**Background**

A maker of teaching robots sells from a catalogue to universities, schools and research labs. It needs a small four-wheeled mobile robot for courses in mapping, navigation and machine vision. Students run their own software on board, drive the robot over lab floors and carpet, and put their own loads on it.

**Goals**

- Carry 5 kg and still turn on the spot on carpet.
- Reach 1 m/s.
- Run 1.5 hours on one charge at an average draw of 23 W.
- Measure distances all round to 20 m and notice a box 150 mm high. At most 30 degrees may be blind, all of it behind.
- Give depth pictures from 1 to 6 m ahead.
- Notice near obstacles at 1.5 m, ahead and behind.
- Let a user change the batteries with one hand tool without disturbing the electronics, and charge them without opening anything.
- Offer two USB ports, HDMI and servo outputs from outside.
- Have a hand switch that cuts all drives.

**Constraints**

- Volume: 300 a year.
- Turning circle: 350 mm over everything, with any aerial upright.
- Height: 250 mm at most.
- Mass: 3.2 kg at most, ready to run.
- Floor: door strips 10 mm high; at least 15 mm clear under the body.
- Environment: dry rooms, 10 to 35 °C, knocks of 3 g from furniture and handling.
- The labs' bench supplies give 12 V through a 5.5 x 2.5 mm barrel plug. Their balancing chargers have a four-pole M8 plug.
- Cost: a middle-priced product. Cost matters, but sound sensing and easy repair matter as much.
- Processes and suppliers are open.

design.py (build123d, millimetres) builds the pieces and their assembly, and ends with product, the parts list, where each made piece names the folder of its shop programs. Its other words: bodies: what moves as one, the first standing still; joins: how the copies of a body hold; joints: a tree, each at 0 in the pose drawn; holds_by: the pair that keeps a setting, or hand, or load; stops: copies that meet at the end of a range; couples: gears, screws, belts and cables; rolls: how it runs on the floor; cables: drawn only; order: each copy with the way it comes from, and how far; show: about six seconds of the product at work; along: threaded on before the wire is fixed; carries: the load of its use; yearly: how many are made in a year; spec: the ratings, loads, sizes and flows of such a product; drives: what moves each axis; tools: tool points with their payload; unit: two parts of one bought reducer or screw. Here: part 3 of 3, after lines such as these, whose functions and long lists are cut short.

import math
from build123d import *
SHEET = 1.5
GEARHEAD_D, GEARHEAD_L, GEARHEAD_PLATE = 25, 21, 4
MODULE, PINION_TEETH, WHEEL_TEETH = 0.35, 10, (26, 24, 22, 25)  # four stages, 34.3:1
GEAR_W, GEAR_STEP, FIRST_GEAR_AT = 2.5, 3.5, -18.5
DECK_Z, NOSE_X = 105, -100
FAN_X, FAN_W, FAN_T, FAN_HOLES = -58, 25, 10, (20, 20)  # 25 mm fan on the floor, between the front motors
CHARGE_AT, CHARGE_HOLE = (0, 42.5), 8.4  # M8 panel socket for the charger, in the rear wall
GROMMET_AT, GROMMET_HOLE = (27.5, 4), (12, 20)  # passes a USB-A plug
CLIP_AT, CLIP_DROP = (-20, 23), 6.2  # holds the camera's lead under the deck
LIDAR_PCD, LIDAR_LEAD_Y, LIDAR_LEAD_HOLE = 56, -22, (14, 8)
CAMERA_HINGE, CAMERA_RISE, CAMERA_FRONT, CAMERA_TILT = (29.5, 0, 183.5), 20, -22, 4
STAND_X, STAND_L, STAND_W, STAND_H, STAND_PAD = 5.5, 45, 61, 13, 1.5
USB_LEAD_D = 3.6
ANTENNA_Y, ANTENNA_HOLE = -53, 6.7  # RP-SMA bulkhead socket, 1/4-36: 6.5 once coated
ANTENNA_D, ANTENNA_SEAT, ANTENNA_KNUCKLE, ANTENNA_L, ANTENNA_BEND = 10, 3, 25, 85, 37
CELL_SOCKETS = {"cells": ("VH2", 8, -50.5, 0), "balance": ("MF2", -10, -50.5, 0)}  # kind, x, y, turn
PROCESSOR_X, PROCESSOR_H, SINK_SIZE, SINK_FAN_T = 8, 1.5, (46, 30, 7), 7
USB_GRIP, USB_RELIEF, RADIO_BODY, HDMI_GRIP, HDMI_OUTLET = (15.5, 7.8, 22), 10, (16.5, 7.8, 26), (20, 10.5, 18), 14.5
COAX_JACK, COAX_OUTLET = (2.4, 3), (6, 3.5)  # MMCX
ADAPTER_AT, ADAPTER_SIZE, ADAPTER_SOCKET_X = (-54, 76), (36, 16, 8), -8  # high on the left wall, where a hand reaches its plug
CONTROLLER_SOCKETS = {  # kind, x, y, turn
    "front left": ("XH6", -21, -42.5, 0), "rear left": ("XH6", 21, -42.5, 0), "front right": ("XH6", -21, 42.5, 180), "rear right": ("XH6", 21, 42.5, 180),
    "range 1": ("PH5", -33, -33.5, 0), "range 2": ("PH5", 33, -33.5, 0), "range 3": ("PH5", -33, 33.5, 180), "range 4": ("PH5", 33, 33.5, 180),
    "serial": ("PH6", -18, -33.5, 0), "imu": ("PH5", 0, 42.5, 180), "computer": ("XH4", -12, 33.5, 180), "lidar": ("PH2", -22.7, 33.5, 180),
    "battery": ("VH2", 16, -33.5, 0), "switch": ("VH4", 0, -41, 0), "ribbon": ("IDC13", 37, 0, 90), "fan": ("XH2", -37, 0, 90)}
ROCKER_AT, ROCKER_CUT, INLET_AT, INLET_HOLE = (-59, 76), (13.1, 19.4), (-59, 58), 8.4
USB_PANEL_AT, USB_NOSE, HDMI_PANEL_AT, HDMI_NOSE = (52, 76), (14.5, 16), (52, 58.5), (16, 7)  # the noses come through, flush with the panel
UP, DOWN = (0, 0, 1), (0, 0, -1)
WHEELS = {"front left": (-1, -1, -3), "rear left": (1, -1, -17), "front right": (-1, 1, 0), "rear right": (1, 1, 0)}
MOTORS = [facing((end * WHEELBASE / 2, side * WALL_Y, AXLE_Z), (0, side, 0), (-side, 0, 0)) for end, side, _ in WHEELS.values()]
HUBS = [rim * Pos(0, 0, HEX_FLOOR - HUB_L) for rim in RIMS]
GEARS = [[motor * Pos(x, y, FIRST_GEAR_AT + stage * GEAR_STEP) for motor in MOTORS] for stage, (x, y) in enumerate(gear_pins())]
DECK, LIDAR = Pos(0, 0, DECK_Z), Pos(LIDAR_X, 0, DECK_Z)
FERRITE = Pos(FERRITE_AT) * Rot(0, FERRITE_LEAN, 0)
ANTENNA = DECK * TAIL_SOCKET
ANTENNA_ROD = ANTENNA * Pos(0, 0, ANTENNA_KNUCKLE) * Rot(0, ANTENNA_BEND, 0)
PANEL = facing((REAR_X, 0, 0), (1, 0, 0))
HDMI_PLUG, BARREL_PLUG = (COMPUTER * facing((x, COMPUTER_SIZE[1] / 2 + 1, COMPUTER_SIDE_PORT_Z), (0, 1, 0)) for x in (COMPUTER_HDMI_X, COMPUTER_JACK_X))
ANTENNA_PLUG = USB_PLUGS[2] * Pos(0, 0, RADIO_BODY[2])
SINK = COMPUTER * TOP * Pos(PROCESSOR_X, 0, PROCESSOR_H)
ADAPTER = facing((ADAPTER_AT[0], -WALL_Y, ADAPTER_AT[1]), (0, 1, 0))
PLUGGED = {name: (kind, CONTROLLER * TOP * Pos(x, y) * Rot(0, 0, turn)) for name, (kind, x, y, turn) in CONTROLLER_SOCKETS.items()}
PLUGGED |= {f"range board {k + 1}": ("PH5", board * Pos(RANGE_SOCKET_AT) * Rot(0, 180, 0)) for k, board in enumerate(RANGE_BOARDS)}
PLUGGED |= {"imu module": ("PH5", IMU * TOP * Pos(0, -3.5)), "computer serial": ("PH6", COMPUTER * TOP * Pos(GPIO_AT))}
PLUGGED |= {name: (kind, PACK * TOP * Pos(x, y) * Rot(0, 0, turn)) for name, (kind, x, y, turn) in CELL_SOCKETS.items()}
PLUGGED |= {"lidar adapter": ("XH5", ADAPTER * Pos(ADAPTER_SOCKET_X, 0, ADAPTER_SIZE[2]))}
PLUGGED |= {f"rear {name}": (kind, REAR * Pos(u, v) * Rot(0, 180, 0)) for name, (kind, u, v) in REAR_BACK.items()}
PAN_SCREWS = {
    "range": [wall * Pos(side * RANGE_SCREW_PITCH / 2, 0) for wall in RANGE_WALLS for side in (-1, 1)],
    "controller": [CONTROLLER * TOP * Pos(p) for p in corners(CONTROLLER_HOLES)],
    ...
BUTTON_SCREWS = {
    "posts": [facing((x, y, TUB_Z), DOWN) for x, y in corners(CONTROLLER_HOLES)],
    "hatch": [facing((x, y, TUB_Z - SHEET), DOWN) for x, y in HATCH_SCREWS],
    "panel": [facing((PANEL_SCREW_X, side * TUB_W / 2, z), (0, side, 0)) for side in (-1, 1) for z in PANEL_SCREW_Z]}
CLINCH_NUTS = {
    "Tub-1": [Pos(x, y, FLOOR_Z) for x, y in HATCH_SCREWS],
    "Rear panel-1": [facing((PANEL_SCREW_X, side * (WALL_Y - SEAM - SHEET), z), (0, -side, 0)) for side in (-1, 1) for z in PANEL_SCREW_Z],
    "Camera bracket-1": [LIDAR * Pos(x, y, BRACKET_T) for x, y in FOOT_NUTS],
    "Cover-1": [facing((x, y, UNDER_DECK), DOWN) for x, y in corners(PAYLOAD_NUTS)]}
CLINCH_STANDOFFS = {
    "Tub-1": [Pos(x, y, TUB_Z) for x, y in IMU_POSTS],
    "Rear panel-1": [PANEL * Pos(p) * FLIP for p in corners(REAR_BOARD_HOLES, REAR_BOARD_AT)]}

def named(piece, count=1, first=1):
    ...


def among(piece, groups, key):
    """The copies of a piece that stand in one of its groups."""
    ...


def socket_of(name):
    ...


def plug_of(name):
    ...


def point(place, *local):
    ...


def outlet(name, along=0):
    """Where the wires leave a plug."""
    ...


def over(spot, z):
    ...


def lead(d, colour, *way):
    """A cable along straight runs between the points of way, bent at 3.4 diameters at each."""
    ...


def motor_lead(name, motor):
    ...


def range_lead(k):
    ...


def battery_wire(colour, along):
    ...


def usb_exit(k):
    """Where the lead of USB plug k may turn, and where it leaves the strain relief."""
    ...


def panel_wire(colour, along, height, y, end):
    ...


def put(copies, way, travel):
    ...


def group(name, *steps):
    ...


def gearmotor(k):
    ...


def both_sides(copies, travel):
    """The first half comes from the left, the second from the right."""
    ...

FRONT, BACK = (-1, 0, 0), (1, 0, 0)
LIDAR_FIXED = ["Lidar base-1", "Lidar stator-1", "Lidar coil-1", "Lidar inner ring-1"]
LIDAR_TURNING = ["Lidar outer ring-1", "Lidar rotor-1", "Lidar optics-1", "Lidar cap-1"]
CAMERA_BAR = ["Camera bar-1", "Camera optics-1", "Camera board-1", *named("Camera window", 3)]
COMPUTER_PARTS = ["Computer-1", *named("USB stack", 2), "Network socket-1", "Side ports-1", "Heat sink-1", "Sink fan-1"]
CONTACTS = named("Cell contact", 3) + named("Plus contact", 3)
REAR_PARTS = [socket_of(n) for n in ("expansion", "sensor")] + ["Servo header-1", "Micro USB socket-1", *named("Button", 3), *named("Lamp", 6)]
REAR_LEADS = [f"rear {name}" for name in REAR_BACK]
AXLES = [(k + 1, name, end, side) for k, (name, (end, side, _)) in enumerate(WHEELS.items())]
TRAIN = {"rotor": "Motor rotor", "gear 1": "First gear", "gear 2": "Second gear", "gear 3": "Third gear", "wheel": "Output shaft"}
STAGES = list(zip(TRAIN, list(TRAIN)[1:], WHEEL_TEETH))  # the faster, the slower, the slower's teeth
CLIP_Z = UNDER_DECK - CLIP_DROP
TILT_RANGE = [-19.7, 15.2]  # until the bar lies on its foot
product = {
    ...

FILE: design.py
    "joins": [
        *[[copy, sheet, "press"] for piece, groups in (("Clinch nut", CLINCH_NUTS), ("Clinch standoff", CLINCH_STANDOFFS)) for sheet in groups for copy in among(piece, groups, sheet)],
        *[[f"Dowel-{k + 1}", f"Cover rail-{k // 2 + 1}", "press"] for k in range(4)],
        *[[copy, "Tub-1", "press"] for copy in named("Cell post", 4)],
        *[[f"Tyre-{k}", f"Rim-{k}", "glue"] for k in range(1, 5)],
        *[[copy, "Cell board-1", "solder"] for copy in (*CONTACTS, "Fuse holder-1", *map(socket_of, CELL_SOCKETS))],
        [socket_of("lidar adapter"), "Lidar adapter-1", "solder"],
        *[[f"Range spacer-{k + 1}", f"Range board-{k // 2 + 1}", "solder"] for k in range(8)],
        *[[socket_of(f"range board {k}"), f"Range board-{k}", "solder"] for k in range(1, 5)],
        *[[socket_of(name), "Controller board-1", "solder"] for name in CONTROLLER_SOCKETS],
        *[[copy, "Rear board-1", "solder"] for copy in REAR_PARTS + [socket_of(name) for name in REAR_LEADS]],
        [socket_of("imu module"), "Inertial module-1", "solder"],
        [socket_of("computer serial"), "Computer-1", "solder"],
        *[[copy, "Computer-1", "solder"] for copy in ("Network socket-1", "Side ports-1", *named("USB stack", 2))],
        ["Heat sink-1", "Computer-1", "glue"],  # it comes fitted, on a thermal pad
        *[[plug_of(name), socket_of(name), "press"] for name in PLUGGED],
        ["USB plug-1", "USB stack-1", "press"], ["USB plug-2", "USB stack-2", "press"], ["USB plug-3", "USB stack-2", "press"], ["Radio adapter-1", "USB stack-1", "press"],
        ["HDMI plug-1", "Side ports-1", "press"], ["Barrel plug-1", "Side ports-1", "press"], ["Antenna plug-1", "Radio adapter-1", "press"], ["Fuse-1", "Fuse holder-1", "press"],
        ["Lidar adapter-1", "Tub-1", "glue"], ["Cell pad-1", "Hatch-1", "glue"], ["Lead clip-1", "Cover-1", "glue"], ["Pull ribbon-1", "Cell holder-1", "glue"],  # self-adhesive
        # The drives' screws take a medium thread locker, which a hand key undoes
        *[[f"{screw}-{k}", f"Hub-{k}", "glue"] for screw in ("Set screw", "Wheel screw") for k in range(1, 5)],
        *[[f"Motor screw-{k + 1}", f"Gearhead-{k // 2 + 1}", "glue"] for k in range(8)],
        ["Rocker switch-1", "Rear panel-1", "snap"], ["Grommet-1", "Cover-1", "snap"],
    ],
    "joints": [
        *[{"name": f"{name} wheel", "type": "hinge", "on": "body", "moves": f"{name} wheel", "at": point(MOTORS[k - 1], 0, 0, 0), "axis": [0, -1, 0]} for k, name, _, _ in AXLES],
        *[{"name": f"{name} {part}", "type": "hinge", "on": "body", "moves": f"{name} {part}", "at": at, "axis": [0, -1, 0]}
          for k, name, _, _ in AXLES for part, at in zip(TRAIN, [point(MOTORS[k - 1], 0, 0, -GEARHEAD_L), *(point(gear[k - 1], 0, 0, GEAR_W) for gear in GEARS)])],
        {"name": "lidar", "type": "hinge", "on": "body", "moves": "lidar head", "at": point(LIDAR, 0, 0, 12.5), "axis": [0, 0, -1]},
        {"name": "camera tilt", "type": "hinge", "on": "body", "moves": "camera", "at": CAMERA_HINGE, "axis": [0, 1, 0], "range": TILT_RANGE, "holds_by": ["Camera foot-1", "Camera bar-1"]},
        # The antenna's knuckle; it also swivels on its base
        {"name": "antenna", "type": "hinge", "on": "body", "moves": "antenna", "at": point(ANTENNA_ROD, 0, 0, 0), "axis": [0, -1, 0], "range": [-ANTENNA_BEND, 90 - ANTENNA_BEND],
         "holds_by": ["Antenna base-1", "Antenna rod-1"]},
    ],
    "stops": [{"joint": "camera tilt", "at": at, "between": ["Camera bar-1", "Camera foot-1"]} for at in TILT_RANGE]
             + [{"joint": "antenna", "at": at, "between": ["Antenna rod-1", "Antenna base-1"]} for at in (-ANTENNA_BEND, 90 - ANTENNA_BEND)],
    "couples": [{"follows": f"{name} {fast}", "drive": f"{name} {slow}", "ratio": -teeth / PINION_TEETH, "between": [f"{TRAIN[fast]}-{k}", f"{TRAIN[slow]}-{k}"], "unit": True}
                for k, name, _, _ in AXLES for fast, slow, teeth in STAGES[::-1]],
    "drives": [
        # At 12 V a gearmotor gives 245 rpm, and 0.46 N m at 1.92 A stalled; a quarter of that is its lasting torque. 1 m/s takes 222 rpm. The bridge's 1.57 A limit gives the peak.
        # A turn on the spot on carpet takes 0.11 N m empty and 0.31 N m with the 5 kg load, which is not for continuous use.
        *[{"joint": f"{name} wheel", "by": [f"Motor can-{k}", f"Motor rotor-{k}"], "rated": 0.115, "peak": 0.37, "speed": 1330, "brake": False} for k, name, _, _ in AXLES],
        {"joint": "lidar", "by": ["Lidar stator-1", "Lidar rotor-1"], "rated": 0.005, "peak": 0.01, "speed": 3600, "brake": False}],
    "rolls": {"along": FRONT, "wheels": [[f"{name} wheel", f"Tyre-{k}"] for k, name, _, _ in AXLES]},
    "tools": [{"on": "Cover-1", "at": [0, 0, DECK_Z], "payload_kg": 5}],  # a load on the deck, centred between the axles
    "carries": [{"on": ["Cover-1"], "newtons": 50}],
    # Rails:
    #   11.1 V, 9.9 A with every load at its limit (motors 6.3, computer's rail 1.9, servos' rail 1.5, logic and fan 0.2): three protected 10 A cells > 10 A blade fuse beside them > change-over FET > rocker switch > reverse-polarity FET.
    #     The rocker cuts all drives. Behind it a 14 V TVS diode clamps the rail, which slowing motors pump up when no cells are there to take the current.
    #   12 V, 5 A: the bench inlet > 5 A fuse > 30 V cut-off FET, which opens above 13 V > 10 A diode > the same switch; through a resistor and a zener clamp it turns the change-over FET off, so it never charges the cells.
    #   5.1 V, 5 A converter on the controller; 3.8 A, and 4.8 A while the lidar spins up: computer with its fan (barrel plug), its USB ports > camera, radio, rear ports; 2 A fuse > lidar adapter.
    #   5 V, 3 A converter on the rear board, proof against shorts, fed at 11.1 V by a 2 A resettable fuse and two ribbon wires: servo, sensor and expansion ports, lamps.
    #   3.3 V, 2 A converter on the controller, fed at 11.1 V; 0.3 A: microcontroller, encoders, range sensors, inertial module.
    # Loads and inputs:
    #   each wheel motor: a DRV8231A bridge limited to 1.57 A, on two PWM outputs; its current goes to an ADC input, by which a stalled or overworked motor is cut off;
    #     its encoder: a timer of its own; both by its six-wire lead to an XH6 socket (3 A). No brakes.
    #   four range sensors and the inertial module: I2C, each by a five-wire lead to a PH5 socket.
    #   lidar and its motor (0.5 A, 1.5 A at start): driver inside the unit; its lead > XH5 socket on the adapter > USB for data, PH2 socket for supply.
    #   camera: USB. Antenna: coaxial lead > MMCX plug > radio adapter.
    #   floor fan: 0.5 A fuse and XH2 socket; it draws air in under the tail, past the computer's cooler, and blows it out through the floor.
    #   computer: a serial lead with BOOT0 and reset, by which it loads the microcontroller's firmware; its five wires end in PH6 plugs, which enter no sensor's socket.
    #   buttons, lamps, servo, expansion and USB serial ports: the 26-way ribbon. A TVS array at the USB socket guards its data lines.
    #   socket for the external balancing charger: its lead > Micro-Fit socket > four 3 A fuses on the cell board, ahead of every thin track and wire.
    "cables": [
        *[motor_lead(name, motor) for name, motor in zip(WHEELS, MOTORS)],
        *[range_lead(k) for k in range(1, 5)],
        lead(2.2, "white", outlet("imu module"), over(outlet("imu module"), 73), over(outlet("imu"), 73), outlet("imu")),
        lead(2.2, "white", outlet("serial"), over(outlet("serial"), 94.5), over(outlet("computer serial"), 94.5), outlet("computer serial")),
        lead(3, "red", outlet("computer"), over(outlet("computer"), 98.5), over(point(BARREL_PLUG, 0, 0, 5.5), 98.5), point(BARREL_PLUG, 0, -6, 5.5)),
        lead(1, "grey", outlet("ribbon"), over(outlet("ribbon"), 74.6), (46, 0, 74.6), (52, 0, 84), (58, *outlet("rear ribbon")[1:]), outlet("rear ribbon")),
        battery_wire("red", 2),
        battery_wire("black", -2),
        lead(3, "yellow", outlet("balance"), over(outlet("balance"), 75.5), (12, -66, 75.5), (47, -56, 59.5), (47, 0, 59.5), (62, *CHARGE_AT), point(PANEL, *CHARGE_AT, -9)),
        lead(1.6, "red", (FAN_X - FAN_W / 2, 0, 33), (-76, 0, 33), (-76, 0, 72.5), over(outlet("fan"), 72.5), outlet("fan")),
        lead(1, "red", point(SINK, -15, -12, 10), point(SINK, -27, -12, 10), point(SINK, -27, -12, -PROCESSOR_H)),
        panel_wire("red", -6, 94, -47, point(PANEL, ROCKER_AT[0], ROCKER_AT[1] + 3.5, -17.1)),
        panel_wire("red", -2, 91, -50, point(PANEL, ROCKER_AT[0], ROCKER_AT[1] - 3.5, -17.1)),
        panel_wire("red", 2, 88, -53, point(PANEL, INLET_AT[0], INLET_AT[1] + 2, -13)),
        panel_wire("black", 6, 85, -56, point(PANEL, INLET_AT[0] - 2, INLET_AT[1] - 1, -13)),
        lead(4, "black", point(HDMI_PLUG, HDMI_GRIP[0] / 2, 0, HDMI_OUTLET), point(HDMI_PLUG, 18, 0, HDMI_OUTLET), (42, 54, 80), (58, *HDMI_PANEL_AT), point(PANEL, *HDMI_PANEL_AT, -SHEET - 18)),
        lead(USB_LEAD_D, "black", *usb_exit(3)[::-1], (-90, 59, 91.2), (-60, 59, 97), (30, 59, 97), (56, *USB_PANEL_AT), point(PANEL, *USB_PANEL_AT, -SHEET - 20)),
        lead(3.2, "black", point(ADAPTER, -ADAPTER_SIZE[0] / 2, 0, 4), point(ADAPTER, -36, 0, 4), *usb_exit(0)),
        lead(2, "red", point(ADAPTER, ADAPTER_SIZE[0] / 2, 0, 4), point(ADAPTER, 28, 0, 4), (-26, -45, 72.5), (-26, 15, 72.5), over(outlet("lidar"), 72.5), outlet("lidar")),
        # The camera's, the lidar's and the antenna's lead each end in a plug near the tub's rim, and lie in a loop that lets the cover be laid beside the robot while still connected.
        lead(USB_LEAD_D, "black", (STAND_X + STAND_L, 0, 176.5), (68.5, 0, 176.5), (68.5, 0, 157.5), point(FERRITE, 0, 0, 18), point(FERRITE, 0, 0, -23.3),
             (GROMMET_AT[0] + 5, 0, 109.8), (GROMMET_AT[0] - 6.5, 7, CLIP_Z), (8, CLIP_AT[1], CLIP_Z), (-74, CLIP_AT[1], CLIP_Z),
             (-74, 47.5, 92), (-12, 47.5, 88), (-12, 71.5, 81), (-90, 71.5, 81), *usb_exit(1)),
        lead(2.4, "black", point(LIDAR, 0, LIDAR_LEAD_Y, 0), point(LIDAR, 0, LIDAR_LEAD_Y, -8.2), (-72, -36, 96.8), (-72, -60, 96.8), (-10, -60, 96.8), (-10, -43, 96.8),
             (-62, -48.4, 96.8), (-62, -48.4, ADAPTER_AT[1]), outlet("lidar adapter")),
        lead(1.2, "grey", point(ANTENNA_PLUG, -COAX_OUTLET[0], 0, COAX_OUTLET[1]), point(ANTENNA_PLUG, -11, 0, COAX_OUTLET[1]), (-75.3, -30, 100.5), (-50, -44, 100.5), (50, -44, 100.5), (50, -53, 100.5),
             (-30, -53, 100.5), (-30, -62, 100.5), (50, -62, 100.5), (66, ANTENNA_Y, 87), point(ANTENNA, 0, 0, -14), point(ANTENNA, 0, 0, -9)),
    ],
    "order": [
        {"put": ["Tub-1"]},
        put(among("Clinch nut", CLINCH_NUTS, "Tub-1"), UP, 10),
        put(among("Clinch standoff", CLINCH_STANDOFFS, "Tub-1") + named("Cell post", 4), DOWN, 25),
        put("Charge socket-1", BACK, 15),
        put("Charge nut-1", FRONT, 15),
        group("cell board", "Cell board-1", put(["Cell holder-1", *CONTACTS], DOWN, 10), put("Fuse holder-1", DOWN, 10), put([socket_of(name) for name in CELL_SOCKETS], UP, 12),
              put("Pull ribbon-1", DOWN, 25)),
        put("@cell board", UP, 90),
        put(among("Pan screw", PAN_SCREWS, "cell board") + [plug_of(name) for name in CELL_SOCKETS], UP, 60),
        *[step for k, _, _, side in AXLES for step in ({"put": gearmotor(k), "path": [[0, -13 * side, 0], [0, 0, 80]]}, put(named("Motor screw", 2, 2 * k - 1), (0, side, 0), 12))],
        put("Floor fan-1", UP, 80),
        put(named("Fan screw", 4), DOWN, 20),
        put(named("Fan nut", 4), UP, 70),
        *[step for k, end in zip(range(1, 5), (FRONT, BACK) * 2) for step in (
            group(f"range {k}", f"Range board-{k}", put(named("Range spacer", 2, 2 * k - 1), end, 8), put(socket_of(f"range board {k}"), (-end[0], 0, 0), 8)),
            put(f"@range {k}", UP, 80),
            put(named("Pan screw", 2, 2 * k - 1), end, 12),
            put(plug_of(f"range board {k}"), (-end[0], 0, 0), 6))],
        group("imu", "Inertial module-1", put(socket_of("imu module"), UP, 8)),
        put("@imu", UP, 80),
        put(among("Pan screw", PAN_SCREWS, "imu"), UP, 12),
        put(plug_of("imu module"), UP, 80),
        group("adapter", "Lidar adapter-1", put(socket_of("lidar adapter"), (0, 1, 0), 10)),
        {"put": ["@adapter"], "path": [[0, 5, 0], [0, 0, 40]]},
        put(named("Controller post", 4), UP, 80),
        put(among("Button screw", BUTTON_SCREWS, "posts"), DOWN, 12),
        group("controller", "Controller board-1", put([socket_of(name) for name in CONTROLLER_SOCKETS], UP, 12), put(named("Computer post", 4), UP, 25), put(named("Computer screw", 4), DOWN, 12)),
        put("@controller", UP, 60),
        put(among("Pan screw", PAN_SCREWS, "controller"), UP, 50),
        put([plug_of(name) for name in CONTROLLER_SOCKETS], UP, 50),
        group("computer", COMPUTER_PARTS, put(socket_of("computer serial"), UP, 15)),
        put("@computer", UP, 40),
        put(named("Computer screw", 4, 5) + [plug_of("computer serial")], UP, 30),

        # A plug goes in once the unit at its lead's other end is at hand: the camera's, the lidar's and the antenna's with the finished cover lying beside the tub
        put(named("USB plug", 3) + ["Radio adapter-1"], FRONT, 10),
        put(["HDMI plug-1", "Barrel plug-1"], (0, 1, 0), 12),
        group("rear board", "Rear board-1", put(REAR_PARTS, BACK, 12), put([socket_of(name) for name in REAR_LEADS], FRONT, 12)),
        group("rear panel", "Rear panel-1",
              put(among("Clinch nut", CLINCH_NUTS, "Rear panel-1")[:2], (0, 1, 0), 8), put(among("Clinch nut", CLINCH_NUTS, "Rear panel-1")[2:], (0, -1, 0), 8),
              put(among("Clinch standoff", CLINCH_STANDOFFS, "Rear panel-1"), BACK, 12),
              put(["Rocker switch-1", "Power inlet-1"], BACK, 20), put("Inlet nut-1", FRONT, 20),
              put(["USB panel socket-1", "HDMI panel socket-1"], FRONT, 25), put(among("Pan screw", PAN_SCREWS, "ears"), BACK, 12),
              put("@rear board", FRONT, 25), put(among("Pan screw", PAN_SCREWS, "rear board") + [plug_of(name) for name in REAR_LEADS], FRONT, 20)),
        put("@rear panel", BACK, 40),
        *both_sides(among("Button screw", BUTTON_SCREWS, "panel"), 12),
        *[step for k, side in ((1, -1), (2, 1)) for step in (
            group(f"rail {k}", f"Cover rail-{k}", put(named("Dowel", 2, 2 * k - 1), (0, side, 0), 12)), {"put": [f"@rail {k}"], "path": [[0, -3 * side, 0], [0, 0, 25]]})],
        *both_sides(named("Rail screw", 8), 12),
        *both_sides(named("Hub", 4), 15),
        *[put(f"Set screw-{k}", (HUBS[k - 1] * Pos(0, 1, 0)).position - HUBS[k - 1].position, 10) for k, _, _, _ in AXLES],
        group("mast", "Camera bracket-1", put(among("Clinch nut", CLINCH_NUTS, "Camera bracket-1"), UP, 8),
              put(["Camera foot-1", "Camera insert-1", *CAMERA_BAR], UP, 20), put("Camera washer-1", DOWN, 8), put("Camera screw-1", DOWN, 15)),
        group("cover", "Cover-1", put(among("Clinch nut", CLINCH_NUTS, "Cover-1"), DOWN, 8), put("Grommet-1", UP, 8), put("Lead clip-1", DOWN, 12),
              put(LIDAR_FIXED + LIDAR_TURNING, UP, 20), put(named("Lidar screw", 4), DOWN, 12),
              put("@mast", UP, 60), put(among("Pan screw", PAN_SCREWS, "bracket"), DOWN, 12),
              put("Antenna socket-1", (-1, 0, -1), 20), put("Antenna nut-1", (1, 0, 1), 15)),
        put("Antenna plug-1", FRONT, 6),
        put(plug_of("lidar adapter"), (0, 1, 0), 10),
        put("@cover", UP, 60),
        put("Lead ferrite-1", BACK, 60),
        put(named("Cover screw", 6), UP, 15),
        *[step for k, _, _, side in AXLES for step in (
            put([f"Rim-{k}", f"Tyre-{k}", f"Tyre foam-{k}"], (0, side, 0), 45), put(f"Wheel washer-{k}", (0, side, 0), 12), put(f"Wheel screw-{k}", (0, side, 0), 20))],
        put(["Antenna base-1", "Antenna rod-1"], (1, 0, 1), 15),
        put(named("Cell", 3) + ["Fuse-1"], DOWN, 30),
        group("hatch", "Hatch-1", put("Cell pad-1", UP, 8)),
        put("@hatch", DOWN, 15),
        put(among("Button screw", BUTTON_SCREWS, "hatch"), DOWN, 12),
    ],
    "show": [
        {"move": {"lidar": 720, "camera tilt": -14, "antenna": 8}, "seconds": 1.2},
        {"move": {"roll": 300, "lidar": 2160}, "seconds": 2},
        {"move": {"lidar": 2880, "camera tilt": 8}, "seconds": 1},
        {"move": {"roll": 0, "lidar": 4320, "camera tilt": 0, "antenna": 0}, "seconds": 2},
    ],
    "spec": {"grams": 2840, "volts": 11.1, "watts": 23, "run_hours": 1.5, "size": [None, 235, 220]},
}
